**Six-axis collaborative robot arm with gripper**

**Who needs it and why**
- Small workshops, laboratories and food counters that pick up, tilt and set down light objects beside people.
- We build 1,000 a year and sell through dealers, who fit and repair the arms.

**What it must do**
- Reach: tool mounting face at least 650 mm from the base's axis.
- Payload: 5 kg at that face, on top of sensor, camera and gripper.
- Speed: 180 deg/s at every joint.
- Return to a taught point within 0.1 mm.
- Base and tool turn at least 300 degrees either way.
- Gripper: opens at least 75 mm, grips with at least 25 N, carries 1 kg.

**Safety**
- Arm and gripper hold when power is cut.
- Arm stops on contact with a person. Assessment to ISO 10218-1.

**Limits**
- Mass: 14.15 kg with tools, ready to clamp down.
- Base footprint: at most 150 x 190 mm, without cable plugs.
- Supply: 24 V DC from a separate control box, 200 W typical.
- Room temperature: 0 to 50 °C.

**Must fit**
- Tools to ISO 9409-1-50-4-M6.
- Mounting: five M5 screws on a 110 mm circle. On a bench, the customer's two clamps grip the base at opposite ends.
- Force sensor: 76 mm across, limits 150 N and 4 N m, 24 V, RS-485.
- Depth camera: 90 x 25 x 25 mm, two M3 threads 45 mm apart, USB.

**Service**
- A dealer changes the gripper with hand tools, without opening it.
- A failed joint drive is exchanged as one tested unit.

**Cost**
- Factory cost under 3,500 euros, without the control box.

---

**What a stretched arm asks**

The worst held pose is level and fully stretched. I set the upper arm at 284.5 mm with a 53.5 mm offset, the forearm at 342.5 with 77.5, and the wrist at 76 and 97. In line they reach 289.5 + 351.2 + 123.2 = 764 mm.

At the shoulder, 5 kg gives 5 x 9.81 x 0.764 = 37 N m. With the arm's own mass and the tools I estimate 85 N m. The elbow sees about 46 N m and the wrist joints about 10.

**Six turning joints, carried from one side**

A four-axis arm with a vertical tool would be cheaper, but it can't tilt a cup. Six axes can.

The elbow could sit in a fork with a bearing on each side. That needs a second bearing, and the fork stops the forearm from folding past. I carry each joint on one crossed roller bearing instead. The upper arm starts 76 mm beside the middle plane and crosses back over the shoulder. The elbow repeats this from 59 mm.

The base bearing takes the tilting load. At the shoulder's 204 N m limit its 52.5 mm roller circle carries 2 x 204 / 0.0525 = 7.8 kN, against a rating of 10.6 kN.

**Gears without play**

One arcminute of play at the shoulder moves the tool face 764 x 0.00029 = 0.22 mm, twice the allowed error. Ordinary planetary gears lose on that, so every joint has a strain wave gear and a frameless motor round a hollow shaft.

| Joints | Continuous torque, N m | Load, N m | Brake, N m |
|---|---|---|---|
| J1, J2 | 0.84 x 160 x 0.70 = 94 | 85 at J2 | 0.85 x 160 = 136 |
| J3 | 0.64 x 100 x 0.75 = 48 | 46 | 0.7 x 100 = 70 |
| J4 to J6 | 14, set by the gear's mean limit | 10 | 0.3 x 100 = 30 |

At 100 to 1 the large motor would give 0.84 x 100 x 0.75 = 63 N m and couldn't hold the arm, hence 160 to 1. At 180 deg/s that motor turns at 4,800 rpm and generates 22.1 V, too near the rail's 24 V with this winding.

The elbow's gear is rated at 31 N m with a highest mean of 51, so working near the stretched pose with full load shortens its life. The shoulder's gear set would cure that, but it is 85 mm across, too large for the 78 mm elbow, and weighs 420 g against 150 g. The shorter life stays open, as the brake holds the forearm through this gear. Its hours under this load have to be worked out before release, so that the control can count them and call for a new drive before they end.

**Drives that come out whole**

Each drive is a cartridge with gear, motor, brake, code disc and board, tested before it goes into a link. Three sizes serve six joints.

The smaller cartridges have a screwed flange. The large gear is 85 mm across, and a flange with 5.5 mm screw heads outside it would need 96 mm before any wall. I want 94 mm at the skin. So the large cartridge slides into an 85 mm bore and takes fifteen radial M3 screws. At 204 N m each carries 204 / 0.0425 / 15 = 320 N. Split aluminium rings hide the screws at five joints. The wrist pitch joint has a bonded ring.

Housings, hubs and carriers are turned, which suits round parts at 1,000 to 3,000 a year. Bearings, gears, motors, brakes, seals and code discs are bought.

**Hollow links at a thousand a year**

Carbon-fibre shells would be lightest, but they need hand laying and bonded metal ends, which the cost aim doesn't allow. Milling from solid can't reach the curved rooms. Die casting would need a costly die for each link and can't free those rooms either. The five links are therefore sand-cast in A356 on cores, with machining kept to the joint ends and a service hole in the wrist.

The process asks for even walls and open ends for the cores. Walls are mostly 3.2 mm, and at least 4 mm in the upper arm. In a round 78 mm section with a 4 mm wall, 204 N m gives about 204,000 / (π x 37² x 4) = 12 MPa. Tripled at a screw hole that is 36, against a fatigue strength of about 60 MPa for A356 heat-treated to T6, which the model doesn't name yet. Casting, not strength, sets the wall, and it costs mass.

The base column is straight, so it is turned from tube. Its foot is 126 mm across on a plate of 128 x 166 mm, which leaves 20 mm at each end for the clamps.

**Wires through turning joints**

200 W at 24 V is 8.3 A. Behind a 10 A fuse, two AWG20 wires a pole run from drive to drive with two RS-485 pairs. They pass through an 8 mm tube fixed to each output, so they never touch the fast shaft.

Slip rings would allow endless turning but add length and wear at every joint. The brief asks for 300 degrees, so at J1, J4 and J6 the wires lie in a loose loop instead. J6 is the tightest: 360 degrees over 278 mm is about 1,300 degrees a metre. I treat these wires as wear parts.

**A grip that stays shut**

Each finger rides on a parallelogram with 55 mm links, so the pads stay parallel. The links swing from -8.5 to 38 degrees, which opens 2 x 55 x (sin 38 + sin 8.5) = 84 mm.

One worm drives both fingers through two bronze sectors. A spur gear train would be more efficient but would need a brake. The worm's lead angle is 4.1 degrees, so it locks once friction exceeds about 0.07.

With friction at 0.1 the worm is about 41% efficient. The 0.15 N m motor then gives 0.15 x 56 x 0.41 / 2 = 1.7 N m a finger, or 31 N at the pads. The links and cheeks are milled aluminium, and the covers are moulded ABS.

**From the table outward**

The first cartridge goes into the column, then the base board and foot close it from below. Each next link is pinned and screwed to the last hub, and the split ring closes that joint. At the wrist pitch joint the bonded ring goes on before the link. Then the link's own drive is plugged and tied outside the open end and pushed in.

For service the order is reversed. The gripper needs only two M6 bolts and two plugs, and flutes in its covers let the bolts come out with the covers on.

**Check against the brief**

- Volume, 1,000 a year: served by sand patterns, turned parts and three injection moulds.
- Reach: met, 764 mm.
- Payload: calculated torque suffices at every joint for a load centred at the tool face. The elbow has only 48 N m against 46, so it is to be tested, and its gear's life is the weak spot.
- Speed: missed under load at J1 and J2. At 180 deg/s the large motors generate 22.1 of the 24 V, which leaves little for load, so they need a winding with fewer turns, and drive boards for its higher current. The present winding already takes 15.6 of the 15.7 A a lead that a board gives without end. The number of turns, and a stronger board that fits behind the drive, have to be worked out. The other joints' speed is to be tested. Lifting the full load that fast takes 85 x 3.14 / 0.7 = 381 W, more than the 10 A fuse carries for long.
- Repeatability: to be tested. There is no encoder on the output side, so gear wind-up isn't seen.
- Turning: met, 360 degrees either way. Wire life is to be tested. Travel ends in software, without hard stops.
- Gripper opening: met, 84 mm. Grip: 31 N calculated, to be tested.
- 1 kg in the gripper: the object and the gripper put about 2.6 N m on the middle of the sensor at rest, against 4, so the control keeps acceleration under about 0.5 g. Pad friction is to be tested.
- Holding without power: met at rest by all six brakes. At the elbow a brake 50 mm across, with 0.55 N m, would leave only 9 N m to catch a moving forearm. I want 46 x 1.5 / 100 = 0.7 N m there, so its brake is 54 mm across, which gives about 0.55 x (54 / 50)³ = 0.7 N m and leaves 24. It is wider rather than longer, as the upper arm has little room behind that drive. This brings the gear to its peak of 70 N m, so the catch is to be tested. The worm's locking is to be tested.
- Stopping on contact and ISO 10218-1: to be tested. Contact is sensed from motor current. The large rotors also make J1 and J2 heavy to lead by hand.
- Mass: missed. I estimate 15.9 kg against 14.15, the price of cast links. Carbon-fibre shells would be lighter but break the cost aim, so I ask the buyer: may the arm weigh more, or cost more?
- Footprint: met, 128 x 166 mm.
- 24 V: met. 200 W typical: to be tested.
- 0 to 50 °C: missed. I estimate 128 °C in the elbow's winding if the worst pose is held in a 50 °C room. The shoulder's, at 85 of its 94 N m, will hardly stay cooler. The skin over both could then burn a hand, so the control lets their brakes take over in held poses. Slow work near these poses heats them too, so a temperature sensor in each has to stop the arm before the skin is too hot to touch. Its leads, its connection on the drive board and the temperature at which it trips have to be worked out. The battery that keeps the turn counters charges only up to 45 °C. In a hotter room a full one lasts about 550 / 0.06 = 9,200 hours.
- Tool face, foot screws, bench clamps, sensor and camera: met, with four M6 on a 50 mm circle, five M5 on 110 mm, 20 mm of plate for each clamp, a seat for the 76 mm sensor and two M3 screws 45 mm apart.
- Gripper exchange: met by the layout. Drive exchange: met as one unit, but the arm outward of the drive has to come off first.
- Cost: not costed, so whether it stays under 3,500 euros isn't shown. Parts and labour have to be added up before release. Cast links, three shared drive sizes and laser-cut plates serve it.

The model that follows doesn't yet have the temperature sensors in shoulder and elbow, the large motors' new winding and drive boards, nor the cast links' T6 heat treatment. I won't release it until it has them, nor before the elbow gear's hours and the cost are worked out and the buyer has answered on the mass.

design.py (build123d, millimetres) builds the pieces and their assembly, and ends with product, the parts list, where each made piece names the folder of its shop programs. Its other words: bodies: what moves as one, the first standing still; joins: how the copies of a body hold; joints: a tree, each at 0 in the pose drawn; loops: pins that close a linkage; couples: gears, screws, belts and cables; order: each copy with the way it comes from, and how far; show: about six seconds of the product at work; stands: false if it is held, hung or bolted down; mounted: what a wall, door or bench holds; yearly: how many are made in a year; spec: the ratings, loads, sizes and flows of such a product; drives: what moves each axis; tools: tool points with their payload; harnesses: wires and cables with their ends, holds and runs, cut to length. Part 1 of 4:

FILE: design.py
import math
from collections import defaultdict, namedtuple
from functools import cache

from build123d import *


# ---- Axes. At zero, x is forward, the upper arm is upright, the forearm hangs and the flange faces the table.
SHOULDER_HEIGHT, UPPER_ARM_LENGTH, UPPER_ARM_OFFSET = 267, 284.5, 53.5
ELBOW_OFFSET, FOREARM_LENGTH, WRIST_OFFSET, FLANGE_DISTANCE = 77.5, 342.5, 76, 97
POSE = (17, -39, -41, 0, 78.5, 12)
RANGES = ((-360, 360), (-117, 116), (-219, 10), (-360, 360), (-97, 180), (-360, 360))
JOINT_SPEED, PAYLOAD_KG = 180, 5
OVERLOAD, EFFICIENCY = 3, {100: 0.75, 160: 0.7}
MOTOR_NM_PER_A = {100: 0.065, 160: 0.044}  # wound to suit the ratio: at full speed they give 20.4 and 22.1 V against the rail's 24

# ---- Seams between the links
J1_SEAM, J2_SEAM, J3_SEAM = 153, 76, 59  # above the foot; beside the arm's middle plane
J4_SEAM = 169  # before the wrist pitch axis
J5_MOUTH, J5_RING_W = -11, 13
ELBOW_DROP = 88.5  # from the elbow axis to the elbow's cross bar
LARGE_D, ELBOW_D, FOREARM_D, WRIST_D = 94, 78, 82, 78
SEAM = 0.5

# ---- Shop sizes
WALL, LONG_WALL = 3.2, 4
LEAD_IN, SLIP, BOND, EASY = 0.5, 0.02, 0.05, 0.1  # chamfer at fits; play of a pilot, of a bonded seat, of a spigot that is put in by hand
PRESS = 0.02  # interference of pins and bushes
EDGE_BREAK = 0.4  # chamfer on cut edges that a hand meets
CORNER_R, BALL_CORNER_R = 0.4, 0.2  # the radius in a turned shoulder, and in one that seats a thin ball bearing; shims lie clear of it
SHIM_T, NIP = 0.3, 0.02  # each bearing and its pocket are measured, and a shim is picked that pinches a crossed roller ring by the nip
PITCH = {2: 0.4, 2.5: 0.45, 3: 0.5, 4: 0.7, 5: 0.8, 6: 1, 8: 1, 12: 1, 16: 1, 20: 1}
CLEAR = {2: 2.4, 2.5: 2.9, 3: 3.4, 4: 4.5, 5: 5.5, 6: 6.6}
CAP_HEAD = {2: 3.8, 2.5: 4.5, 3: 5.5, 4: 7, 5: 8.5, 6: 10}
HEX_KEY = {2: 1.5, 2.5: 2, 3: 2.5, 4: 3, 5: 4, 6: 5}
SUNK_HEAD = 2.24  # ISO 10642, in diameters

# ---- Parts that all six drives share
BEARING_W, SEAL_W, CAP_PILOT = 10, 4, 1
DISC_T, DISC_SPIGOT, DISC_LIP = 2, 3, 3.5  # the clamp disc reaches into its bearing, so that only its lip is thin
DISC_PIN_PLAY, DISC_BORE_PLAY = 0.03, 0.05  # the two pins place the disc; its bore stands clear of the hub
FRONT_BEARING, REAR_BEARING = (25, 32, 4), (15, 21, 4)  # 6705 and 6702
SHAFT_BORE, SHAFT_COLLAR_D, SHAFT_SHOULDER_D, SHAFT_FLATS = 11, 28, 17.5, 14
ROTOR_SHIM = (18.5, REAR_BEARING[1] - 2 * BALL_CORNER_R)  # it takes out the end play: the gear's thrust meets a shoulder either way
TUBE_D, TUBE_BORE, TUBE_SEAT, TUBE_NECK_D, TUBE_NECK_L, TUBE_SEAL = 10, 8, 14, 9.3, 20, (10, 14, 3)
CAM_PCD, CAM_SCREWS, CAM_PILOT = 19.5, 4, 1.5
TIE_SCREWS, NECK_SCREWS = 4, 8
BOSS_PIN_D, BOSS_PIN_L, BOSS_PIN_PLAY = 3, 14, 0.08  # a flexspline drives by its screws' grip; two hardened pins, backed by the clamp disc, catch it in a collision
NECK_ANGLE, HUB_PIN_ANGLES = 22.5, (0, 135)  # two pins in a hub's face carry the torque into the link, which fits them one way only
TIE_GRIP, DOWEL_D, DOWEL_L = 17.5, 2.5, 8
REAR_SCREWS, REAR_ANGLE, REAR_PLATE_T, REAR_PILOT, LEAD_SLOT_W = 3, 30, 2, 1, 13
COIL_END_GAP, COIL_SIDE_GAP = 1, 0.6  # behind and round a motor's end windings
BRAKE_T, BRAKE_EAR_T, BRAKE_EAR_W, BRAKE_DISC_T, BRAKE_BORE = 11, 2, 6, 2, 20
ENCODER_D, ENCODER_T, ENCODER_HUB_D, ENCODER_BORE, ENCODER_L = 29, 1.6, 16, 13.5, 4
READER_T, READER_GAP, ANGLE_TRACKS_R, TURN_TRACK_R = 0.9, 0.4, 11.25, 13  # the code disc is bonded at this gap, by a gauge that rests on the board's standoffs
BOARD_D, BOARD_BORE, BOARD_T, BOARD_PCD, BOARD_ANGLE, STANDOFF_L, STANDOFF_STUD = 56, 11, 1.6, 45, 60, 4, 5
BRIDGE_X, THERMAL_PAD_X, THERMAL_PAD = 17.2, 18.5, (6, 32, STANDOFF_L)
MOTOR_PADS, PAD_HOLE = ((24.5, 4.8), (24.5, 0), (24.5, -4.8)), 2.15
GUIDE_D, GUIDE_BORE, GUIDE_T, GUIDE_RISE, GUIDE_ARM_W, GUIDE_ARM_L, GUIDE_FOOT_D, GUIDE_FOOT_L = 14, 7.4, 1.4, 1.6, 3.6, 26, 6, 3.4
TAIL_TIE_R, INLET_TIE_R, POST_R, POST_L = 10, 20.5, 14.2, 10  # the guide's two cable ties; the last hub's tie post
POST_ROOM_D = 8  # a notch in the tool neck's ledge passes the post with its tie, however its hexagon stands
TAIL_BUSH_L, TAIL_BUSH_BORES = 3, (4, 4, 4, 4, 4, 3)  # a tapered rubber bush in each guide's throat grips the wires on the axis
BRAKE_LEAD_ANGLE, BRAKE_NOTCH_R = 110, 2
ORING_CORD, ORING_GROOVE_W, ORING_GROOVE_DEPTH, ORING_AT = 1, 1.3, 0.8, 2
RIM_L, CAST_R = 13, 2.5  # a link's tapped rim; the fillet of the wall behind its neck
COLLAR_SCREW_AT, COLLAR_PIN_AT, COLLAR_PIN_ANGLE, COLLAR_NOTCH_W, COLLAR_PLAY = 8, 3.5, 90, 3, 0.06  # from the end of a link's collar
THROUGH_SCREW_L, THROUGH_THREAD_L, CARRIER_PILOT_D, CARRIER_BOSS_D = 50, 6.5, 68, 38  # of the large drive
RING_SLIT, RING_LUG, RING_SCREW, RING_COUNTER_D = 0.4, 6, 2.5, 5.5  # counterbore to DIN 974-1
RING_SCREW_AT, RING_SCREW_RISE = 4.1, 3.6  # beside the link's neck; above the back of the ring's rib


class Drive:
    """One size of drive. Its stations are depths behind the seam of its joint. It is screwed by a flange to its link's rim or,
    where the gear leaves no room for a flange, it is collared: it slides into a collar of the link and takes radial screws under the ring."""

    collared, rim_l, cap_pilot, gear_rim, cam_dish, gear_screw, boss_screw_l = False, RIM_L, CAP_PILOT, 0, 0, 3, 16
    limit_nm = math.inf  # the torque at which its board limits the current, if that is under the gear's peak

    def __init__(self, **sizes):
        self.__dict__.update(sizes)
        geared_nm = self.motor_nm * self.ratio * EFFICIENCY[self.ratio]
        self.rated = math.floor(min(geared_nm, self.gear_nm[1]))
        self.peak = math.floor(min(OVERLOAD * geared_nm, self.gear_nm[2], self.limit_nm))
        self.amps = round(self.motor_nm / MOTOR_NM_PER_A[self.ratio] * math.sqrt(2 / 3), 1)  # in each of the three leads
        self.hub_pin_l, self.hub_pin_pcd, self.way_d = 2 * self.hub_pin + 2, self.hub_d - self.hub_pin - 4, self.hub_d - 2 * self.hub_pin - 7
        self.hub_pin_depth = self.hub_pin_l - self.end_wall + SEAM
        self.tie_angle = 180 / self.mount_screws
        self.dowel_angle = 90 - self.tie_angle
        self.cap_front = self.neck_l + SEAM
        self.bearing_front = self.cap_front + SEAL_W
        self.bearing_back = self.bearing_front + BEARING_W
        self.hub_back = self.bearing_back - DISC_SPIGOT
        self.cap_back = self.bearing_front + self.cap_pilot
        self.mouth = self.cap_back if self.collared else self.mount
        self.cup_front = self.bearing_back + DISC_T
        self.gear_front = self.cup_front + self.cup_l
        self.gear_back = self.gear_front + self.gear_w
        self.spline_back = self.gear_back + self.gear_rim
        self.head_seat = self.spline_back + THROUGH_THREAD_L - THROUGH_SCREW_L if self.collared else self.cap_front + 2
        self.flange_back = self.head_seat + TIE_GRIP
        self.shaft_front = self.gear_back - self.cam_dish - CAM_PILOT
        self.ball_front = self.gear_back - self.cam_dish + 2
        self.ball_back = self.ball_front + FRONT_BEARING[2]
        self.stack_front = self.ball_back + 0.5 + self.coil_l
        self.stack_back = self.stack_front + self.stack_l
        self.carrier_back = self.stack_back + self.coil_l + COIL_END_GAP
        self.brake_front = self.carrier_back + REAR_PLATE_T
        self.board_front = self.brake_front + BRAKE_T + STANDOFF_L
        self.shaft_back = self.board_front - READER_T - READER_GAP
        self.tube_front, self.tube_back = self.cup_front + self.boss_t - TUBE_SEAT, self.board_front - SEAM
        self.can_d, self.rear_pcd = self.motor_d + 8, self.motor_d + 4
        self.coil_room_d = self.motor_d - 2 * self.motor_rim + 2 * COIL_SIDE_GAP
        self.lead_r = (self.motor_d / 2 - self.motor_rim + self.gap_d / 2 + 1.3) / 2


# J1 and J2; J3; J4 to J6. A motor's torque is what it gives without end, shut in its link and uncooled.
LARGE = Drive(name="Large", collared=True, mount=42, mount_screws=16, case_d=91, pilot_d=85, rim_l=27, neck_d=72, hub_d=62, neck_l=11, funnel_l=5, ring_rib=12.2, end_wall=6, hub_pin=6, neck_screw=4,
              bearing_bore=40, bearing_d=65, cap_pilot=7, seal_bore=48, seal_d=58, shoulder_bore=58, bearing_kn=10.6,
              gear=25, ratio=160, gear_nm=(87, 140, 229), limit_nm=204, gear_d=85, gear_w=10, gear_rim=2, cam_dish=2, gear_pcd=75, gear_screws=16, gear_screw=4, gear_pilot=67, teeth_d=63.5,
              cup_l=24, boss_d=40, boss_t=4, boss_bore=20, boss_pcd=30, boss_screws=8, boss_screw=6, boss_screw_l=20, boss_pin_pcd=34,
              motor_d=70, stack_l=19, coil_l=5, gap_d=51, rotor_bore=40, motor_rim=2, motor_nm=0.84, lead="AWG14", brake_d=58, brake_disc_d=46, brake_nm=0.85,
              grams=dict(outer=93, inner=67, spline=195, cup=70, cam=155, stator=282, rotor=117, brake=162, disc=19))
MEDIUM = Drive(name="Medium", mount=42, mount_screws=8, case_d=75, mount_pcd=69, pilot_d=63, neck_d=58, hub_d=48, neck_l=13, funnel_l=11, ring_rib=12.2, end_wall=6, hub_pin=5, neck_screw=4, mount_screw_l=35,
               bearing_bore=30, bearing_d=55, seal_bore=37, seal_d=47, shoulder_bore=48, bearing_kn=8.36,
               gear=17, ratio=100, gear_nm=(31, 51, 70), gear_d=60, gear_w=6.5, gear_pcd=54, gear_screws=16, gear_pilot=48, teeth_d=43.2,
               cup_l=20, boss_d=27.2, boss_t=4, boss_bore=11, boss_pcd=19, boss_screws=6, boss_screw=5, boss_pin_pcd=21.5,
               motor_d=55, stack_l=23, coil_l=4, gap_d=40, rotor_bore=26, motor_rim=1.6, motor_nm=0.64, lead="AWG18", brake_d=54, brake_disc_d=39, brake_nm=0.7,
               grams=dict(outer=71, inner=49, spline=75, cup=30, cam=45, stator=177, rotor=133, brake=137, disc=13))
SMALL = Drive(name="Small", mount=36, mount_screws=8, case_d=70, mount_pcd=64, pilot_d=58, neck_d=56, hub_d=48, neck_l=9, funnel_l=7, ring_rib=8.2, end_wall=4, hub_pin=4, neck_screw=3, mount_screw_l=30,
              bearing_bore=30, bearing_d=55, seal_bore=37, seal_d=47, shoulder_bore=47, bearing_kn=8.36,
              gear=14, ratio=100, gear_nm=(10, 14, 36), gear_d=50, gear_w=6, gear_pcd=44, gear_screws=8, gear_pilot=38, teeth_d=35.6,
              cup_l=17.5, boss_d=23, boss_t=3, boss_bore=11, boss_pcd=17, boss_screws=6, boss_screw=4, boss_pin_pcd=18.5,
              motor_d=50, stack_l=9, coil_l=4, gap_d=35, rotor_bore=26, motor_rim=1.6, motor_nm=0.19, lead="AWG22", brake_d=40, brake_disc_d=34, brake_nm=0.3,
              grams=dict(outer=71, inner=49, spline=45, cup=18, cam=27, stator=91, rotor=36, brake=78, disc=9))
DRIVES = (LARGE, LARGE, MEDIUM, SMALL, SMALL, SMALL)
CLOCKING = (0, 0, 0, 180, 180, -135)  # each drive is turned in its link so that its sockets face the wires
AIR_GAP, SLOTS, POLES = 0.6, 18, 20

# ---- Link skins. A row is one section: its two ends (y, z) on the link's outline, its half thickness across x,
# how full its two sides are (55.2 is round, 100 square), its turn about the link's fold, the z of its thickest line, and its wall.
ROUND = 55.2
Row = namedtuple("Row", "ya za yb zb half full_a full_b turn crest wall", defaults=(ROUND, ROUND, 0, None, WALL))
J2_MOUTH, J3_MOUTH, SHOULDER_FOOT = J2_SEAM - LARGE.mount, J3_SEAM - MEDIUM.mount, J1_SEAM - SHOULDER_HEIGHT
SHOULDER = (Row(-47, SHOULDER_FOOT, 47, SHOULDER_FOOT, 47), Row(-47, -96, 47, -94, 47), Row(-49, -60, 40, -72, 46), Row(-53, -25, 16, -54, 46),
            Row(-57, 18, 11, -49, 47), Row(-34, 47, 15, -47, 47), Row(10, 47, 24, -47, 47), Row(J2_MOUTH, 47, J2_MOUTH, -47, 47))
WAIST_Z = 190  # above it the upper arm leans forward to the elbow axis
WAIST_TURN = math.degrees(math.atan2(UPPER_ARM_OFFSET, UPPER_ARM_LENGTH - WAIST_Z))
BARREL_Z = WAIST_Z + math.hypot(UPPER_ARM_OFFSET, UPPER_ARM_LENGTH - WAIST_Z)
UPPER_ARM = (Row(J2_SEAM, 47, J2_SEAM, -47, 47), Row(80, 47, 90, -47, 47), Row(85, 47, 114, -47, 47), Row(88, 51, 115, -5, 47, ROUND, 68),
             Row(88, 58, 116, 55, 45, 66, 75), Row(88, 66, 115, 106, 43, ROUND, 67), Row(83, 72, 114, 155, 42), Row(66, 72, 70, 155, 42),
             Row(20, 72, 42, 155, 42), Row(-41, 72, 33, 155, 42), Row(-42, 118, 35, 160, 42), Row(-42, 152, 40, 172, 41),
             Row(-46, 188, 40, 205, 40, ROUND, 66, WAIST_TURN / 2), Row(-63, 240, -3, 249, 39, ROUND, 72, WAIST_TURN, wall=4.5),
             Row(-73, 296, -26, BARREL_Z - 40, 39, ROUND, 62, WAIST_TURN, wall=5), Row(-72, BARREL_Z + 39, -19, BARREL_Z - 39, 39, turn=WAIST_TURN),
             Row(-28, BARREL_Z + 39, 0, BARREL_Z - 39, 39, turn=WAIST_TURN), Row(J3_MOUTH, BARREL_Z + 39, J3_MOUTH, BARREL_Z - 39, 39, turn=WAIST_TURN))
UPPER_ARM = tuple(row._replace(wall=max(row.wall, LONG_WALL)) for row in UPPER_ARM)
ELBOW_TURN, CRANK_L = math.degrees(math.atan2(ELBOW_OFFSET, ELBOW_DROP)), math.hypot(ELBOW_OFFSET, ELBOW_DROP)
J4_MOUTH = J4_SEAM + SMALL.mount + ELBOW_DROP - FOREARM_LENGTH
ELBOW = (Row(J3_SEAM, CRANK_L + 39, J3_SEAM, CRANK_L - 39, 39), Row(72, CRANK_L + 39, 63, CRANK_L - 39, 39), Row(93, CRANK_L + 39, 68, CRANK_L - 39, 39),
         Row(96, CRANK_L, 71, CRANK_L - 44, 39, 69), Row(97, 60, 71, 60, 40, 77, 66), Row(97, 0, 71, 47, 41, 70), Row(96, -41, 67, 41, 41),
         Row(68, -41, 58, 41, 41), Row(53, -41, 28, 41, 42, turn=ELBOW_TURN / 2), Row(44, -41, -18, 41, 41, turn=ELBOW_TURN),
         Row(41, -42, -41, 24, 41, turn=ELBOW_TURN), Row(41, -45, -41, -20, 41, turn=ELBOW_TURN), Row(41, J4_MOUTH, -41, J4_MOUTH, 41, turn=ELBOW_TURN))
FOREARM = (Row(41, J4_SEAM, -41, J4_SEAM, 41), Row(41, 160, -41, 162, 41), Row(41, 138, -42, 150, 41), Row(26, 132, -48, 141, 41, 60),
           Row(-16, 121, -63, 126, 40, 74, wall=3.6), Row(-52, 98, -79, 98, 38, 80, 62, wall=3.6), Row(-56, 58, -80, 58, 38, 76, 72), Row(-56, 44, -82, 0, 39, ROUND, 72),
           Row(-52, 39, -81, -39, 39), Row(-36, 39, -48, -39, 39), Row(J5_MOUTH, 39, J5_MOUTH, -39, 39))
J5_SEAM, LOBE_END = J5_MOUTH + SMALL.mount, 54
WRIST_LOBE = (Row(0, 85, 0, -39, 39, crest=0), Row(22, 84, 22, -38.5, 38.5, crest=0), Row(40, 76, 40, -37.5, 37.5, crest=0),
              Row(52, 42, 52, -31, 31, crest=0), Row(LOBE_END, 23, LOBE_END, -23, 23, crest=0))
WRIST_ROOM = (Row(27, 78, 27, -35, 35, crest=0), Row(38, 73, 38, -34, 34, crest=0), Row(47, 42, 47, -29, 29, crest=0), Row(48, 24, 48, -23, 23, crest=0))
TOWER_TOP, TOWER_TOP_D, TOWER_EDGE_R, TOWER_CROWN_R, WRIST_BLEND_R = 40, 73, 14, 180, 5
WRIST_FACE, WRIST_SCOOP_D, WRIST_SWING_D = J5_MOUTH + J5_RING_W + SEAM, 79.2, 81
WRIST_FLOOR, WRIST_WEB, WRIST_WEB_T, WRIST_PCD, WRIST_WAY_D, WRIST_SPOT_FACE = 17.5, 20, 7, 30, 16, (6.5, 2)
WRIST_THREAD_L, WRIST_PIN_DEPTH = 5.5, 6  # the wrist hub's holes stop short of its bearing's shoulder
CAP_D, CAP_T, CAP_HOLE, CAP_HOOK_W, CAP_GRIP, CAP_GROOVE = 43, 2, 38, 6, 5, (40, 3)

# ---- Silver rings: drive, outside diameter
RINGS = {"Shoulder": (LARGE, LARGE_D), "Elbow": (MEDIUM, ELBOW_D), "Forearm": (SMALL, FOREARM_D), "Tool": (SMALL, WRIST_D)}

# ---- Base
PLATE_X, PLATE_Y, PLATE_T, PLATE_R = 128, 166, 8, 4
FOOT_D, FOOT_T, FOOT_PCD, FOOT_SCREWS, FOOT_PILOT, FOOT_COUNTER = 126, 8, 110, 5, 2, 4.5
COLUMN_L, COLUMN_PCD, COLUMN_SCREWS = J1_SEAM - LARGE.mount - FOOT_T, 86, 8
COLUMN_BORE, COLUMN_FOOT_L = 78, 40  # the thick end, which takes the sockets and the foot's screws
SOCKET_Z, SOCKET_SEAT = 24, 44.5
BASE_SOCKETS = {"Power": (20, 163), "Signal": (16, 199)}  # thread, angle round the column
SPANNER_ROOM = 12  # a socket's spot face is this much wider than its thread, so that a socket spanner takes the whole hexagon
BASE_BOARD_D, BASE_BOARD_PCD, FOOT_WELL_D, FOOT_FLOOR_T = 66, 56, 71, 5.5
BATTERY, BATTERY_AT = (30, 20, 10), (-12.5, -7.5)  # a 102030 pouch cell on the base board

# ---- Tool flange, ISO 9409-1-50-4-M6
FLANGE_L, FLANGE_BOSS_D, FLANGE_BOSS_L, FLANGE_RECESS_D, FLANGE_PCD, FLANGE_PAIR, FLANGE_PIN_D = 31, 63, 6, 31.5, 50, 63, 6
FLANGE_LOBE_R, FLANGE_LOBE_W, FLANGE_BLEND_R, FLANGE_SOCKET_SEAT, FLANGE_SOCKET_Z, FLANGE_LIP_T = 44.75, 27, 4.5, 43.5, 12, 1.2
FLANGE_BORE, FLANGE_FLOOR, FLANGE_POCKET_D, FLANGE_POCKET_FLOOR, FLANGE_LEDGE = 70, 11, 39, 23.5, 21
FLANGE_WINDOW, FLANGE_WINDOW_AT, FLANGE_WINDOW_T = (6.5, 17), 23, 1
FLANGE_SLOT_L, FLANGE_SLOT_W, SOCKET_WAY_W, TOOL_NECK_T, TOOL_NECK_PCD, TOOL_NECK_SCREWS = 53, 18, 16, 3, 63, (35, 65, 115, 160, 200, 245, 295, 325)
TOOL_BOARD_D, TOOL_BOARD_L, TOOL_BOARD_W, TOOL_BOARD_HOLES = 37, 51.5, 16, 45
TOOL_PINS = ["TOOL_24V", "TOOL_24V", "GND", "GND", "TOOL_A", "TOOL_B", "OUT0", "OUT1", "IN0", "IN1", "AI0", "AI1"]
J6_SEAM = FLANGE_DISTANCE - FLANGE_L

# ---- Force sensor and camera
ADAPTER_L, ADAPTER_FLOOR_T, ADAPTER_BORE, ADAPTER_SCREW_Z, ADAPTER_ANGLE = 27, 5, 67, 14.5, 32
SENSOR_NECK_D, SENSOR_NECK_L, SENSOR_D, SENSOR_L = 62, 12, 76, 28
SENSOR_SOCKET_ANGLE = -110  # an M8 socket at the back of the neck
CAMERA_L, CAMERA_W, CAMERA_AT, CAMERA_SCREWS, CAMERA_PLATE_T, CAMERA_PLATE_W = 90, 25, 71, 45, 2, 58

# ---- Gripper: x across the fingers, the second size from its mounting face toward the tips
GRIP_FLANGE_D, GRIP_FLANGE_T, GRIP_PILOT_L, GRIP_COUNTER = 75, 7, 5, 3.5
OUTER_PIVOT, INNER_PIVOT, LINK_L, PIN_D, BUSH_D, BUSH_L = (35, 71), (20, 86), 55, 4, 6, 4
GRIP_SHUT, GRIP_OPEN, GRIP_POSE = -8.5, 38, 27  # the links' lean: the pads part by 0 to 84
OUTER_T, KNUCKLE_T, INNER_T, SIDE_PLAY = 14, 23, 31.8, 0.2
OUTER_HUB_R, OUTER_TIP_R, OUTER_HEEL, OUTER_HEEL_R, OUTER_SLOT_L, DRIVE_PIN = 7, 6, (20, 51), 3, 20, (2, 13)
INNER_R, INNER_SLOTS, FORK_R = 5, (17, 19), 4.5
JAW_W, JAW_T, JAW_FACE, JAW_ROOT, JAW_TIP, PAD_T, KNUCKLE_R, KNUCKLE_HEEL = 32, 5, -25.3, 26, 66, 1.5, 5.5, -9
CHEEK_Y, CHEEK_T, CHEEK_W, CHEEK_END, CHEEK_TONGUE, CHEEK_SCREW_X = 16, 6, 91, 96, 50, 18
BRIDGE_AT, BRIDGE_T, BRIDGE_W, BRIDGE_SCREW_X = 44, 6, 26, 9
PALM_AT, PALM_W, PALM_SCREWS, WORM_BEARING = 85, 16, (94, 104), (5, 11, 5)
MODULE, SECTOR_TEETH, SECTOR_T, SECTOR_SPAN, BACKLASH = 1, 56, 6, 12, 0.1  # span in teeth
WORM_PITCH_D, WORM_L, WORM_HUB_D, WORM_TOP, WORM_SCREW_AT = 14, 18, 11, 51, 55
GEARMOTOR_D, GEARMOTOR_L, GEARMOTOR_PCD, GEARMOTOR_BOSS_D, GEARMOTOR_SHAFT, GEARMOTOR_SHAFT_L = 24, 36, 17, 10, 4, 15
GRIP_BOARD, GRIP_BOARD_AT, GRIP_BOARD_HOLES, GRIP_SPACER_L = (78, 32), 26.5, ((-35, 14.5), (35, 14.5), (-35, 38.5), (35, 38.5)), 2
COVER_OUTLINE = ((45, 7.6, 8), (54, 48, 120), (54, 88, 70), (46, 113, 11))  # corners of one side, with their radii
COVER_DEPTH, COVER_CROWN_R, COVER_EDGE_R, COVER_WALL, COVER_DRAFT = 28.5, 1500, 5, 2, 3  # a straight key passes the face to each mounting bolt
COVER_FLUTE_D, COVER_FLUTE_L = 11.5, 18  # room for that bolt's head to come right out, behind the camera
COVER_SCREWS = ((34, 30), (41, 59), (41, 87))
COVER_SLOT_AT, COVER_SLOT_R, PORT_AT, PORT_X, PORT_D, GROMMET_D, LEAD_D = 64, 5, 35, 50, 14, 20, 5

# ======== Modelling aids

UP, DOWN = (Align.CENTER, Align.CENTER, Align.MIN), (Align.CENTER, Align.CENTER, Align.MAX)
FLIP = Rot(180, 0, 0)
Holes = namedtuple("Holes", "places d depth kind sink counter", defaults=("drill", 0, None))  # each place's z points out of the metal


def circle(pcd, count, z=0, start=0, under=False):
    """Places on a bolt circle, on a face that looks up or, with under, down."""
    angles = [start + 360 * i / count for i in range(count)] if isinstance(count, int) else count
    return [Rot(0, 0, a) * Pos(pcd / 2, 0, z) * (FLIP if under else Pos()) for a in angles]


def radial(d, z, angles):
    """Places round a cylinder, looking outward."""
    return [Rot(0, 0, a) * Pos(d / 2, 0, z) * Rot(0, 90, 0) for a in angles]


def moved(at, holes):
    return [h._replace(places=[at * p for p in h.places]) for h in holes]


def tap_drill(h):
    """Diameter and depth of the hole that is drilled for a thread."""
    return h.d - PITCH[h.d], h.depth + 3 * PITCH[h.d]


def drill(*patterns):
    """Cuts patterns of holes into the part that is being built."""
    for h in patterns:
        with Locations(*h.places):
            with Locations((0, 0, 0.01)):
                Cylinder(h.d / 2, h.depth + 0.01, align=DOWN, mode=Mode.SUBTRACT)
            if h.kind == "tap":
                Cylinder(tap_drill(h)[0] / 2, tap_drill(h)[1], align=DOWN, mode=Mode.SUBTRACT)
            if h.sink:
                with Locations((0, 0, 0.1)):
                    Cone(0, h.sink / 2 + 0.1, h.sink / 2 + 0.1, align=DOWN, mode=Mode.SUBTRACT)
            if h.counter:
                Cylinder(h.counter[0] / 2, h.counter[1], align=DOWN, mode=Mode.SUBTRACT)


def stepped(start, *steps, bore=False, edge=LEAD_IN):
    """(radius, z) along steps (diameter, z at which it ends), with a chamfer on each outer corner."""
    out, sign, z = [], -1 if bore else 1, start
    way = math.copysign(1, steps[0][1] - start)
    for i, (d, end) in enumerate(steps):
        drops = [sign * (d - steps[k][0]) / 2 if 0 <= k < len(steps) else d for k in (i - 1, i + 1)]
        first, last = (0 if drop <= 0 else drop if edge and drop < 0.7 else round(min(edge, drop / 3, abs(end - z) / 3), 1) for drop in drops)
        out += [(d / 2 - sign * first, z)] * bool(first) + [(d / 2, z + way * first), (d / 2, end - way * last)] + [(d / 2 - sign * last, end)] * bool(last)
        z = end
    return list(dict.fromkeys((round(r, 4), round(z, 4)) for r, z in out))


def half_section(outside, inside=None, at=Pos()):
    """The sketch that is revolved for a round piece."""
    inside = inside or [(0, outside[0][1]), (0, outside[-1][1])]
    return at * Face(Wire.make_polygon([(r, 0, z) for r, z in outside + inside[::-1]]))


def z_axis(at):
    return Axis(at.position, Plane(at).z_dir)


def belted(*circles):
    """The outline of a band drawn round circles (x, y, radius), taken anticlockwise."""
    ways = [math.atan2(b[1] - a[1], b[0] - a[0]) - math.acos((a[2] - b[2]) / math.dist(a[:2], b[:2])) for a, b in zip(circles, circles[1:] + circles[:1])]
    on = lambda c, t: (c[0] + c[2] * math.cos(t), c[1] + c[2] * math.sin(t))
    with BuildSketch() as band:
        with BuildLine():
            for i, c in enumerate(circles):
                ThreePointArc(on(c, ways[i - 1]), on(c, ways[i - 1] + (ways[i] - ways[i - 1]) % math.tau / 2), on(c, ways[i]))
                Line(on(c, ways[i]), on(circles[(i + 1) % len(circles)], ways[i]))
        make_face()
    return band.sketch


def section_points(row, fold):
    """The twelve handles of a row's four rounded quarters."""
    a, b, hinge = Vector(0, row.ya, row.za), Vector(0, row.yb, row.zb), Vector(0, 0, fold)
    mid = (a + b) / 2 if row.crest is None else Vector(0, row.ya, row.crest)
    p, q = row.full_a / 100, row.full_b / 100
    handles = ((1, 0), (1, p), (p, 1), (0, 1), (-q, 1), (-1, q), (-1, 0), (-1, -q), (-q, -1), (0, -1), (p, -1), (1, -p))
    return [(mid + ((a if u > 0 else b) - mid) * abs(u) + Vector(row.half * v, 0, 0) - hinge).rotate(Axis.Y, row.turn) + hinge for u, v in handles]


@cache
def flowing(rows, fold=0):
    """A smooth loft from the first row to the last, which rounds off the corners that the rows between them set out."""
    nets = [section_points(row, fold) for row in rows]
    joins = [nets[0], *([(p + q) / 2 for p, q in zip(a, b)] for a, b in zip(nets[1:-2], nets[2:-1])), nets[-1]]
    quarter = lambda net, k: [net[(3 * k + i) % 12] for i in range(4)]
    skin = [Face.make_bezier_surface([quarter(net, k) for net in span]) for span in zip(joins, nets[1:-1], joins[1:]) for k in range(4)]
    ends = [Face(Wire([Edge.make_bezier(*quarter(net, k)) for k in range(4)])) for net in (nets[0], nets[-1])]
    return Solid(Shell(skin + ends)).fix()


def inset(rows):
    """The rows of the room inside a skin."""
    def outline(points, side):
        ways = [(Vector(b) - Vector(a)).normalized() for a, b in zip(points, points[1:])]
        mitres = [(a + b) * (side * row.wall / max(1 + a.dot(b), 0.35)) for row, a, b in zip(rows, ways[:1] + ways, ways + ways[-1:])]
        return [(y + m.Y, z - m.X) for (y, z), m in zip(points, mitres)]
    return tuple(Row(*a, *b, row.half - row.wall, *row[5:]) for row, a, b in zip(rows, outline([r[0:2] for r in rows], 1), outline([r[2:4] for r in rows], -1)))


def seat(origin, z_dir, x_dir=(1, 0, 0)):
    """A joint's frame in a link: on the seam, with z toward the next link."""
    return Plane(origin, x_dir, z_dir).location


# ======== Links

Link = namedtuple("Link", "rows fold neck neck_at mouth mouth_at mouth_d ramp clock")
SHOULDER_LINK = Link(SHOULDER, 0, LARGE, seat((0, 0, SHOULDER_FOOT), (0, 0, 1)), LARGE, seat((0, J2_SEAM, 0), (0, 1, 0)), LARGE_D, 0, CLOCKING[1])
UPPER_ARM_LINK = Link(UPPER_ARM, WAIST_Z, LARGE, seat((0, J2_SEAM, 0), (0, 1, 0)), MEDIUM, seat((UPPER_ARM_OFFSET, J3_SEAM, UPPER_ARM_LENGTH), (0, 1, 0)), ELBOW_D, 6, CLOCKING[2])
ELBOW_LINK = Link(ELBOW, 0, MEDIUM, Pos(0, 0, CRANK_L) * Rot(0, ELBOW_TURN, 0) * seat((0, J3_SEAM, 0), (0, 1, 0)),
                  SMALL, Rot(0, ELBOW_TURN, 0) * seat((0, 0, J4_MOUTH - SMALL.mount), (0, 0, -1)), FOREARM_D, 0, CLOCKING[3])
FOREARM_LINK = Link(FOREARM, 0, SMALL, seat((0, 0, J4_SEAM), (0, 0, -1)), SMALL, seat((0, J5_SEAM, 0), (0, 1, 0)), WRIST_D, 7, CLOCKING[4])
WRIST_HUB_AT, WRIST_MOUTH_AT = seat((0, J5_SEAM, 0), (0, 1, 0), (0, 0, 1)), seat((J6_SEAM, 0, WRIST_OFFSET), (1, 0, 0), (0, 1, 0))
COLUMN_MOUTH_AT = Pos(0, 0, COLUMN_L + LARGE.mount)


def neck_places(s, d):
    return radial(d, -s.neck_l / 2, [NECK_ANGLE + 360 * i / NECK_SCREWS for i in range(NECK_SCREWS)])


def neck_holes(s):
    return [Holes(neck_places(s, s.neck_d), CLEAR[s.neck_screw], (s.neck_d - s.hub_d) / 2 + 1, sink=SUNK_HEAD * s.neck_screw)]


def ledge_holes(s, pcd=None, depth=None):
    """For the hub's pins, through the ledge on which the hub's face stops."""
    return [Holes(circle(pcd or s.hub_pin_pcd, HUB_PIN_ANGLES, under=True), s.hub_pin + SLIP, (depth or s.end_wall) + 1, "ream")]


def collar_places(s, d):
    """The radial screws of a collared drive; its clocking pin stands in place of one more."""
    return radial(d, -s.mouth - COLLAR_SCREW_AT, [COLLAR_PIN_ANGLE + 360 * i / s.mount_screws for i in range(1, s.mount_screws)])


def collar_pin(s, d):
    return radial(d, -s.mouth - COLLAR_PIN_AT, [COLLAR_PIN_ANGLE])


def collar_notch(s):
    """The way of the clocking pin into the end of the collar."""
    with BuildPart() as notch:
        with Locations(*circle(s.pilot_d, 1, -s.mouth, COLLAR_PIN_ANGLE)):
            Box(s.case_d - s.pilot_d + 2, COLLAR_NOTCH_W, 2 * COLLAR_PIN_AT + COLLAR_NOTCH_W)
    return notch.part


def mouth_holes(s, clock):
    if s.collared:
        return [Holes(collar_places(s, s.case_d), CLEAR[3], (s.case_d - s.pilot_d) / 2 + 1, sink=SUNK_HEAD * 3 + 0.4)]
    return [Holes(circle(s.mount_pcd, s.mount_screws, -s.mount), 3, 9.5, "tap"), Holes(circle(s.mount_pcd, 1, -s.mount, s.dowel_angle + clock), DOWEL_D - PRESS, DOWEL_L - 3, "ream")]


def mouth_bore(s):
    return [(s.pilot_d / 2 + LEAD_IN + 1, 1 - s.mouth), (s.pilot_d / 2, -s.mouth - LEAD_IN), (s.pilot_d / 2, -s.mount - s.rim_l - 1)]


def rim_section(s, d, ramp, at):
    """The metal that is left standing inside a link's mouth, before it is bored."""
    return half_section([(d / 2 - 1, 1 - s.mount), (d / 2 - 1, -s.mount - s.rim_l - ramp), (s.pilot_d / 2 + 1, -s.mount - s.rim_l)], at=at)


def seam_edges(link):
    """Where the skin meets the faces that are cut at neck and mouth: a frame that looks out of each face, and the diameter there."""
    return [(link.neck_at * FLIP, 2 * link.rows[0].half), (link.mouth_at * Pos(0, 0, -link.mouth.mount), link.mouth_d)]


@cache
def link_room(link):
    with BuildPart() as room:
        add(flowing(inset(link.rows), link.fold))
        revolve(rim_section(link.mouth, link.mouth_d + 2 * CAST_R * link.mouth.collared, link.ramp, link.mouth_at), z_axis(link.mouth_at), mode=Mode.SUBTRACT)
        with Locations(link.neck_at):
            Cylinder(link.rows[0].half - 1, 2 * link.neck.end_wall, mode=Mode.SUBTRACT)
        fillet(room.faces().filter_by(GeomType.PLANE).sort_by_distance(link.neck_at.position)[0].edges(), CAST_R)
    return room.part


def link_shell(link):
    """A hollow link: a neck that is pinned and screwed to one drive's hub, and a bored mouth that takes the next drive."""
    s = link.neck
    with BuildPart() as shell:
        add(flowing(link.rows, link.fold))
        for at, d in seam_edges(link):
            bevel = [(d / 2 + EDGE_BREAK, EDGE_BREAK), (d / 2 + EDGE_BREAK, -2 * EDGE_BREAK)], [(d / 2 - 2 * EDGE_BREAK, EDGE_BREAK)]
            revolve(half_section(*bevel, at * Rot(0, 0, 45)), z_axis(at), mode=Mode.SUBTRACT)
        with Locations(link.neck_at):
            Cylinder(s.neck_d / 2, s.neck_l, align=DOWN)
        if link.mouth.collared:
            with Locations(link.mouth_at * Pos(0, 0, -link.mouth.mount)):
                Cylinder(link.mouth.case_d / 2, link.mouth.mount - link.mouth.mouth, align=UP)
            add(link.mouth_at * collar_notch(link.mouth), mode=Mode.SUBTRACT)
        add(link_room(link), mode=Mode.SUBTRACT)
        neck_bore = [(s.way_d / 2, s.end_wall + 1), (s.way_d / 2, 0), (s.hub_d / 2, 0), (s.hub_d / 2, LEAD_IN - s.neck_l), (s.hub_d / 2 + LEAD_IN, -s.neck_l)]
        revolve(half_section(neck_bore, at=link.neck_at), z_axis(link.neck_at), mode=Mode.SUBTRACT)
        revolve(half_section(mouth_bore(link.mouth), at=link.mouth_at), z_axis(link.mouth_at), mode=Mode.SUBTRACT)
        drill(*moved(link.neck_at, neck_holes(s) + ledge_holes(s)), *moved(link.mouth_at, mouth_holes(link.mouth, link.clock)))
    return shell.part


def make_shoulder():
    return link_shell(SHOULDER_LINK)


def make_upper_arm():
    return link_shell(UPPER_ARM_LINK)


def make_elbow():
    return link_shell(ELBOW_LINK)


def make_forearm():
    return link_shell(FOREARM_LINK)


def wrist_tower(wall=0, past=0):
    """past: how far it runs on beyond its mouth."""
    height = J6_SEAM - SMALL.mount + TOWER_TOP + SEAM - wall
    with BuildPart() as tower:
        with Locations(WRIST_MOUTH_AT * Pos(0, 0, past - SMALL.mount) * Rot(0, 0, 180) * FLIP):
            Cone((WRIST_D + (WRIST_D - TOWER_TOP_D) * past / height) / 2 - wall, TOWER_TOP_D / 2 - wall, height + past, align=UP)
        with Locations((TOWER_CROWN_R - TOWER_TOP, 0, WRIST_OFFSET)):
            Sphere(TOWER_CROWN_R - wall, mode=Mode.INTERSECT)
        fillet(tower.faces().filter_by(GeomType.SPHERE).edges(), TOWER_EDGE_R - wall)
    return tower.part


@cache
def wrist_skin():
    """Tower and lobe with the blend between them, before the mouth is faced."""
    tower, lobe = wrist_tower(past=3 * WRIST_BLEND_R), flowing(WRIST_LOBE)
    with BuildPart() as skin:
        add([tower, lobe])
        fillet([edge for edge in new_edges(tower, lobe, combined=skin.part) if edge.center().Y > SEAM], WRIST_BLEND_R)
    return skin.part


@cache
def wrist_room():
    with BuildPart() as room:
        add(wrist_tower(WALL))
        Cylinder(WRIST_SWING_D / 2 + WALL, WRIST_D, rotation=(90, 0, 0), mode=Mode.SUBTRACT)
        add(flowing(WRIST_ROOM))
        revolve(rim_section(SMALL, WRIST_SCOOP_D + 2 * LONG_WALL, 0, WRIST_MOUTH_AT), z_axis(WRIST_MOUTH_AT), mode=Mode.SUBTRACT)
    return room.part


def wrist_places(y):
    return circle(WRIST_PCD, NECK_SCREWS, y - J5_SEAM, NECK_ANGLE)


def wrist_web_holes():
    pins = moved(Pos(0, 0, WRIST_WEB - J5_SEAM), ledge_holes(SMALL, WRIST_PCD, WRIST_WEB_T))
    return moved(WRIST_HUB_AT, [Holes([p * FLIP for p in wrist_places(WRIST_WEB)], CLEAR[3], WRIST_WEB_T + 1), *pins])


def wrist_spot_faces():
    return moved(WRIST_HUB_AT, [Holes(wrist_places(WRIST_WEB + WRIST_WEB_T), *WRIST_SPOT_FACE, "flat")])


WRIST_POCKETS = ((WRIST_SWING_D, WRIST_FACE), (SMALL.case_d + 1.5, WRIST_FLOOR), (SMALL.hub_d, WRIST_WEB), (WRIST_WAY_D, WRIST_WEB + WRIST_WEB_T + 1))


def make_wrist_housing():
    with BuildPart() as housing:
        add(wrist_skin())
        scoop = [(WRIST_SCOOP_D / 2, -SMALL.mount), (WRIST_SCOOP_D / 2, 1 - SMALL.mount), (WRIST_SCOOP_D / 2 + SMALL.mount, 1)]  # room for the tool ring
        revolve(half_section(scoop, at=WRIST_MOUTH_AT), z_axis(WRIST_MOUTH_AT), mode=Mode.SUBTRACT)
        add(wrist_room(), mode=Mode.SUBTRACT)
        for d, floor in WRIST_POCKETS:
            with Locations(seat((0, floor, 0), (0, 1, 0))):
                Cylinder(d / 2, WRIST_D, align=DOWN, mode=Mode.SUBTRACT)
        with Locations(seat((0, WRIST_FLOOR, 0), (0, 1, 0))):
            Cone(SMALL.hub_d / 2 + LEAD_IN, SMALL.hub_d / 2, LEAD_IN, align=UP, mode=Mode.SUBTRACT)
        with Locations(seat((0, LOBE_END, 0), (0, 1, 0))):  # the hub's screws are reached through the cap's hole
            Cylinder(CAP_HOLE / 2, 3 * LONG_WALL, mode=Mode.SUBTRACT)
            with Locations((0, 0, -CAP_GRIP)):
                Cylinder(CAP_GROOVE[0] / 2, CAP_GROOVE[1], align=DOWN, mode=Mode.SUBTRACT)
        revolve(half_section(mouth_bore(SMALL), at=WRIST_MOUTH_AT), z_axis(WRIST_MOUTH_AT), mode=Mode.SUBTRACT)
        drill(*wrist_web_holes(), *wrist_spot_faces(), *moved(WRIST_MOUTH_AT, mouth_holes(SMALL, CLOCKING[5])))
    return housing.part


def wrist_cap_profile():
    """A lid with a raised rim, and the section of the hooks that spring in behind the housing's wall."""
    r, grip = CAP_HOLE / 2, CAP_GRIP
    top = [(0, CAP_T), (r - 5, CAP_T - 0.3), (r - 3, CAP_T - 0.5), (r - 2, CAP_T), (CAP_D / 2 - 1.2, CAP_T), (CAP_D / 2 - 0.05, CAP_T / 2), (CAP_D / 2, 0)]
    skirt = [(r - 0.05, 0), (r - 0.05, -grip), (r + 0.35, -grip - 0.2), (r + 0.33, -grip - 0.6), (r - 0.3, -grip - 2.5), (r - 0.9, -grip - 2.5), (r - 1.15, 0), (0, 0)]
    return top, skirt


def make_wrist_cap():
    top, skirt = wrist_cap_profile()
    with BuildPart() as cap:
        revolve(half_section(top, skirt[::-1]), Axis.Z)
        with BuildSketch():
            with GridLocations(CAP_D + CAP_HOOK_W, CAP_D + CAP_HOOK_W, 2, 2):
                Rectangle(CAP_D, CAP_D)
        extrude(amount=-CAP_D / 4, taper=-COVER_DRAFT, mode=Mode.SUBTRACT)
    return cap.part


def ring_profile(s, d):
    return stepped(-SEAM, (d, -s.mount), edge=0.3), stepped(-SEAM, (s.neck_d + 2, -s.ring_rib), (s.case_d, -s.mount), bore=True, edge=0.3)


def ring_screw_places(s, y):
    return [seat((side * (s.neck_d / 2 + RING_SCREW_AT), y, RING_SCREW_RISE - s.ring_rib), (0, 1, 0)) for side in (1, -1)]

def ring_holes(s, d, side):
    if side < 0:
        return [Holes(ring_screw_places(s, -RING_SLIT / 2), RING_SCREW, 6.5, "tap")]
    start = round(math.sqrt((d / 2) ** 2 - (s.neck_d / 2 + 1) ** 2))
    return [Holes(ring_screw_places(s, start), RING_COUNTER_D, start - RING_LUG, "flat"), Holes([p * FLIP for p in ring_screw_places(s, RING_SLIT / 2)], CLEAR[RING_SCREW], RING_LUG)]


def make_ring_half(s, d, side):
    """Side 1 takes the heads of the two screws that draw the ring shut on the drive; side -1 has their threads."""
    with BuildPart() as half:
        revolve(half_section(*ring_profile(s, d)), Axis.Z)
        split(bisect_by=Plane((0, side * RING_SLIT / 2, 0), z_dir=(0, side, 0)))
        drill(*ring_holes(s, d, side))
    return half.part


def wrist_ring_profile():
    return stepped(J5_RING_W, (WRIST_D, 0), edge=0.3), stepped(J5_RING_W, (SMALL.case_d + BOND, 0), bore=True)


def make_wrist_ring():
    with BuildPart() as ring:
        revolve(half_section(*wrist_ring_profile()), Axis.Z)
    return ring.part


# ======== Base

PLATE_HOLES = [Holes(circle(FOOT_PCD, FOOT_SCREWS), 5, PLATE_T + 2, "tap")]
FOOT_HOLES = [Holes(circle(FOOT_PCD, FOOT_SCREWS, FOOT_T), CLEAR[5], FOOT_T + 1, counter=(10, FOOT_COUNTER)),
              Holes(circle(BASE_BOARD_PCD, 3, FOOT_FLOOR_T), 2.5, FOOT_FLOOR_T + SEAM, "tap"),
              Holes(circle(COLUMN_PCD, COLUMN_SCREWS, under=True), CLEAR[4], FOOT_T + 1, sink=SUNK_HEAD * 4 + 0.4)]
SOCKET_AT = {name: radial(2 * SOCKET_SEAT, SOCKET_Z, [angle])[0] for name, (d, angle) in BASE_SOCKETS.items()}
SPOT_FACE = LARGE_D / 2 - SOCKET_SEAT
COLUMN_HOLES = [*moved(COLUMN_MOUTH_AT, mouth_holes(LARGE, CLOCKING[0])), Holes(circle(COLUMN_PCD, COLUMN_SCREWS, under=True), 4, 9.5, "tap"),
                *(Holes([SOCKET_AT[name] * Pos(0, 0, SPOT_FACE)], d, 12, "tap", counter=(d + SPANNER_ROOM, SPOT_FACE)) for name, (d, angle) in BASE_SOCKETS.items())]


def plate_outline():
    with BuildSketch() as outline:
        RectangleRounded(PLATE_X, PLATE_Y, PLATE_R)
    return outline.sketch


def make_table_plate():
    with BuildPart() as plate:
        extrude(plate_outline(), -PLATE_T)
        chamfer(plate.faces().filter_by(Plane.XY).edges(), EDGE_BREAK)
        drill(*PLATE_HOLES)
    return plate.part


def base_flange_profile():
    return stepped(FOOT_T + FOOT_PILOT, (COLUMN_BORE - SLIP, FOOT_T), (FOOT_D, 0)), None


def make_base_flange():
    with BuildPart() as flange:
        revolve(half_section(*base_flange_profile()), Axis.Z)
        with Locations((0, 0, FOOT_FLOOR_T)):
            Cylinder(FOOT_WELL_D / 2, FOOT_T, align=UP, mode=Mode.SUBTRACT)
        drill(*FOOT_HOLES)
    return flange.part


def base_column_profile():
    top = COLUMN_L + LARGE.mount - LARGE.mouth
    return stepped(top, (LARGE.case_d, COLUMN_L), (LARGE_D, 0), edge=0.3), stepped(top, (LARGE.pilot_d, COLUMN_FOOT_L), (COLUMN_BORE, 0), bore=True)


def make_base_column():
    with BuildPart() as column:
        revolve(half_section(*base_column_profile()), Axis.Z)
        add(COLUMN_MOUTH_AT * collar_notch(LARGE), mode=Mode.SUBTRACT)
        drill(*COLUMN_HOLES)
    return column.part


# ======== Made pieces of a drive, each about the seam of its joint

POST_AT = Pos(-POST_R, 0) * Rot(0, 0, 30)


def hub_profile(s, wrist=False):
    front = WRIST_WEB - J5_SEAM if wrist else 0
    end = -s.cup_front - s.boss_t + SEAM
    outside = stepped(front, (s.hub_d - SLIP, -s.neck_l), (s.seal_bore, SHIM_T - s.bearing_front), (s.bearing_bore, -s.hub_back), (s.boss_bore - SLIP, end), edge=0.4)
    funnel = (WRIST_WAY_D, front - 3) if wrist else (s.hub_d - 24, -s.funnel_l)
    inside = stepped(front, funnel, (TUBE_BORE, -s.tube_front), bore=True, edge=1)[:-2] + [(TUBE_BORE / 2, -s.tube_front), ((TUBE_NECK_D + BOND) / 2, -s.tube_front), *stepped(-s.tube_front, (TUBE_NECK_D + BOND, end), bore=True, edge=0.3)[2:]]
    return outside, inside


def boss_pins(s, depth, under=False):
    return circle(s.boss_pin_pcd, 2, -depth, 180 / s.boss_screws, under)


def hub_holes(s, wrist=False):
    link = Holes(wrist_places(WRIST_WEB), 3, WRIST_THREAD_L, "tap") if wrist else Holes(neck_places(s, s.hub_d - SLIP), s.neck_screw, s.neck_screw + 4, "tap")
    pins = circle(WRIST_PCD, HUB_PIN_ANGLES, WRIST_WEB - J5_SEAM) if wrist else circle(s.hub_pin_pcd, HUB_PIN_ANGLES)
    post = [Holes([POST_AT], 2.5, STANDOFF_STUD + SEAM, "tap")] * (s is SMALL and not wrist)
    return [Holes(circle(s.boss_pcd, s.boss_screws, -s.hub_back, under=True), s.boss_screw, s.boss_screw_l + SEAM - s.boss_t - DISC_T - DISC_SPIGOT, "tap"),
            Holes(boss_pins(s, s.hub_back, True), BOSS_PIN_D - PRESS, BOSS_PIN_L + SEAM - s.boss_t - DISC_T - DISC_SPIGOT, "ream"),
            link, Holes(pins, s.hub_pin - PRESS, WRIST_PIN_DEPTH if wrist else s.hub_pin_depth, "ream"), *post]


def make_output_hub(s, wrist=False):
    with BuildPart() as hub:
        revolve(half_section(*hub_profile(s, wrist)), Axis.Z)
        drill(*hub_holes(s, wrist))
    return hub.part


def case_places(s, z):
    return circle(s.mount_pcd, s.mount_screws, z), circle(s.mount_pcd, TIE_SCREWS, z, s.tie_angle)


def gear_places(s, z, under=False):
    """The circular spline's screws. In a collared drive they go through cap, housing and spline into the carrier, between the radial screws."""
    return circle(s.gear_pcd, s.gear_screws, z, s.tie_angle * s.collared, under)


def cap_profile(s):
    return (stepped(-s.cap_front, (s.bearing_d if s.collared else s.mount_pcd - 7, -s.cap_front - 2), (s.case_d, -s.cap_back), edge=0.3),
            stepped(-s.cap_front, (s.seal_d, -s.bearing_front), (s.bearing_d, -s.cap_back), bore=True))


def cap_holes(s):
    face = s.cap_front + 2
    if s.collared:
        return [Holes(gear_places(s, -face), CLEAR[s.gear_screw], s.cap_back - face + 1, counter=(CAP_HEAD[s.gear_screw] + 0.4, s.head_seat - face))]
    return [Holes(sum(case_places(s, -face), []), CLEAR[3], s.cap_back - face + 1)]


def make_bearing_cap(s):
    with BuildPart() as cap:
        revolve(half_section(*cap_profile(s)), Axis.Z)
        drill(*cap_holes(s))
    return cap.part


def housing_profile(s):
    front, shoulder = -s.cap_back, -s.bearing_back - SHIM_T
    if s.collared:  # a cone backs the bearing's shoulder and clears the cup's corner; flange sealant closes both faces of the circular spline
        cone = [(s.shoulder_bore / 2, shoulder), (s.shoulder_bore / 2, shoulder - SEAM), (s.gear_pilot / 2, shoulder - SEAM - (s.gear_pilot - s.shoulder_bore) / 2)]
        seats = stepped(front, (s.bearing_d, shoulder), (s.shoulder_bore, shoulder - SEAM), (s.gear_pilot, -s.gear_front), bore=True, edge=0.3)
        return stepped(front, (s.pilot_d - COLLAR_PLAY, -s.gear_front)), seats[:3] + cone + seats[-2:]
    relief = [(s.shoulder_bore, -s.cup_front - 1)] * (s.shoulder_bore > s.gear_pilot)
    return (stepped(front, (s.case_d, -s.flange_back), (s.gear_d - SLIP, -s.gear_front), edge=0.4),
            stepped(front, (s.bearing_d, shoulder), *relief, (s.gear_pilot, -s.gear_front), bore=True, edge=0.4))


def housing_groove(s):
    """Diameter at the bottom of the O-ring's groove, and its two flanks."""
    return s.gear_d - 2 * ORING_GROOVE_DEPTH, -s.flange_back - ORING_AT, -s.flange_back - ORING_AT - ORING_GROOVE_W


def housing_holes(s):
    if s.collared:
        return [Holes(gear_places(s, -s.cap_back), CLEAR[s.gear_screw], s.gear_front - s.cap_back + 1), Holes(collar_places(s, s.pilot_d - COLLAR_PLAY), 3, 5.5, "tap"),
                Holes(collar_pin(s, s.pilot_d), DOWEL_D - PRESS, DOWEL_L - DOWEL_D, "ream")]
    return [Holes(sum(case_places(s, -s.cap_back), []), CLEAR[3], s.flange_back - s.cap_back + 1), Holes(gear_places(s, -s.gear_front, True), 3, 7, "tap")]


def make_bearing_housing(s):
    with BuildPart() as housing:
        revolve(half_section(*housing_profile(s)), Axis.Z)
        if not s.collared:
            d, front, back = housing_groove(s)
            revolve(half_section([(s.gear_d / 2, front), (s.gear_d / 2, back)], [(d / 2, front), (d / 2, back)]), Axis.Z, mode=Mode.SUBTRACT)
        drill(*housing_holes(s))
    return housing.part


def disc_profile(s):
    return (stepped(-s.hub_back, (s.bearing_bore - EASY, -s.bearing_back), (s.bearing_bore + 2 * DISC_LIP, -s.cup_front), edge=0.3),
            stepped(-s.hub_back, (s.boss_bore + DISC_BORE_PLAY, -s.cup_front), bore=True, edge=0.3))


def disc_holes(s):
    through = DISC_SPIGOT + DISC_T + 1
    return [Holes(circle(s.boss_pcd, s.boss_screws, -s.cup_front, under=True), s.boss_screw + 0.2, through), Holes(boss_pins(s, s.cup_front, True), BOSS_PIN_D + DISC_PIN_PLAY, through, "ream")]


def make_clamp_disc(s):
    with BuildPart() as disc:
        revolve(half_section(*disc_profile(s)), Axis.Z)
        drill(*disc_holes(s))
    return disc.part


def carrier_profile(s):
    if s.collared:  # its pilot enters the circular spline's rim; heat paste fills the play round it in the link's bore
        front, gear_room = 1 - s.ball_front, []
        seats = [(CARRIER_BOSS_D, -s.gear_back - 1), (CARRIER_PILOT_D - SLIP, -s.spline_back), (s.pilot_d - EASY, -s.stack_front - 4)]
    else:
        front, gear_room = -s.flange_back, [(s.gear_d, -s.gear_back - 1)]
        seats = [(s.case_d, -s.mount), (s.pilot_d - SLIP, -s.ball_back if s is MEDIUM else -s.mount - s.rim_l)]
    outside = stepped(front, *seats, (s.can_d - 0.4, -s.carrier_back), edge=0.3)
    inside = stepped(front, *gear_room, (FRONT_BEARING[1] - 2, -s.ball_front), (FRONT_BEARING[1], -s.ball_back + SEAM),
                     (s.coil_room_d, -s.stack_front), (s.motor_d + BOND, -s.carrier_back), bore=True, edge=0.3)
    return outside, inside


def carrier_holes(s):
    rear = Holes(circle(s.rear_pcd, REAR_SCREWS, -s.carrier_back, REAR_ANGLE, under=True), 2, 5, "tap")
    if s.collared:
        return [Holes(gear_places(s, -s.spline_back), s.gear_screw, THROUGH_THREAD_L + SEAM, "tap"), rear]
    mount, tie = case_places(s, -s.flange_back)
    flange = s.mount - s.flange_back
    return [Holes(mount, CLEAR[3], flange + 1), Holes(tie, 3, flange + 1, "tap"), Holes(circle(s.mount_pcd, 1, -s.flange_back, s.dowel_angle), DOWEL_D + 0.2, flange + 1),
            Holes(gear_places(s, -s.gear_back - 1), 5.9, 2.4, "flat"),  # room for the heads of the circular spline's screws
            rear]


def make_motor_carrier(s):
    with BuildPart() as carrier:
        revolve(half_section(*carrier_profile(s)), Axis.Z)
        drill(*carrier_holes(s))
    return carrier.part


def rear_plate_profile(s):
    front = -s.carrier_back + REAR_BEARING[2] - SEAM
    return (stepped(front, (REAR_BEARING[1] + 4, -s.carrier_back + REAR_PILOT), (s.motor_d + BOND - SLIP, -s.carrier_back), (s.can_d - 0.4, -s.brake_front), edge=0.3),
            stepped(front, (REAR_BEARING[1], -s.carrier_back - SHIM_T), (ROTOR_SHIM[0] - SEAM, -s.brake_front), bore=True, edge=0.3))


def lead_slot(s):
    with BuildSketch() as slot:
        with Locations((s.lead_r + 8, 0)):
            RectangleRounded(22, LEAD_SLOT_W, 3)
    return slot.sketch


def coil_groove(s):
    """Inner and outer diameter of the groove in the rear plate's pilot, which clears the motor's end windings."""
    return s.gap_d, s.coil_room_d


def rear_plate_holes(s):
    return [Holes(circle(s.rear_pcd, REAR_SCREWS, -s.brake_front, REAR_ANGLE, under=True), 2.2, REAR_PLATE_T + 1)]


def make_rear_plate(s):
    with BuildPart() as plate:
        revolve(half_section(*rear_plate_profile(s)), Axis.Z)
        inner, outer = coil_groove(s)
        with BuildSketch(Plane.XY.offset(-s.carrier_back)):
            Circle(outer / 2)
            Circle(inner / 2, mode=Mode.SUBTRACT)
        extrude(amount=REAR_PILOT, mode=Mode.SUBTRACT)
        extrude(lead_slot(s), -s.board_front, mode=Mode.SUBTRACT)
        drill(*rear_plate_holes(s))
    return plate.part


def shaft_profile(s):
    rotor_front, rear_ball = s.stack_front - 2, s.carrier_back - REAR_BEARING[2]
    collar = [(SHAFT_COLLAR_D, -rotor_front)] if s.rotor_bore < SHAFT_COLLAR_D else [(SHAFT_COLLAR_D, -s.ball_back - 1), (s.rotor_bore + 3, -rotor_front)]
    outside = stepped(-s.shaft_front, (FRONT_BEARING[0] + PRESS / 2, -s.ball_back), *collar, (s.rotor_bore - 0.03, 1.5 - rear_ball), (SHAFT_SHOULDER_D, -rear_ball),
                      (REAR_BEARING[0] + PRESS / 2, ENCODER_L + SEAM - s.shaft_back), (ENCODER_BORE - 0.03, -s.shaft_back), edge=0.3)
    inside = stepped(-s.shaft_front, (TUBE_SEAL[1], -s.shaft_front - TUBE_SEAL[2]), (SHAFT_BORE, -s.shaft_back), bore=True, edge=0.3)
    return outside, inside


def shaft_holes(s):
    return [Holes(circle(CAM_PCD, CAM_SCREWS, -s.shaft_front), 3, 7, "tap")]


def make_rotor_shaft(s):
    with BuildPart() as shaft:
        revolve(half_section(*shaft_profile(s)), Axis.Z)
        with Locations(*[(0, side * (SHAFT_FLATS / 2 + 1), -s.brake_front) for side in (1, -1)]):  # the brake disc floats on two flats
            Box(REAR_BEARING[0], 2, BRAKE_T, align=DOWN, mode=Mode.SUBTRACT)
        drill(*shaft_holes(s))
    return shaft.part


def tube_profile(s):
    return stepped(-s.tube_front, (TUBE_NECK_D, -s.tube_front - TUBE_NECK_L), (TUBE_D, -s.tube_back), edge=0.3), stepped(-s.tube_front, (TUBE_BORE, -s.tube_back), bore=True, edge=0.3)
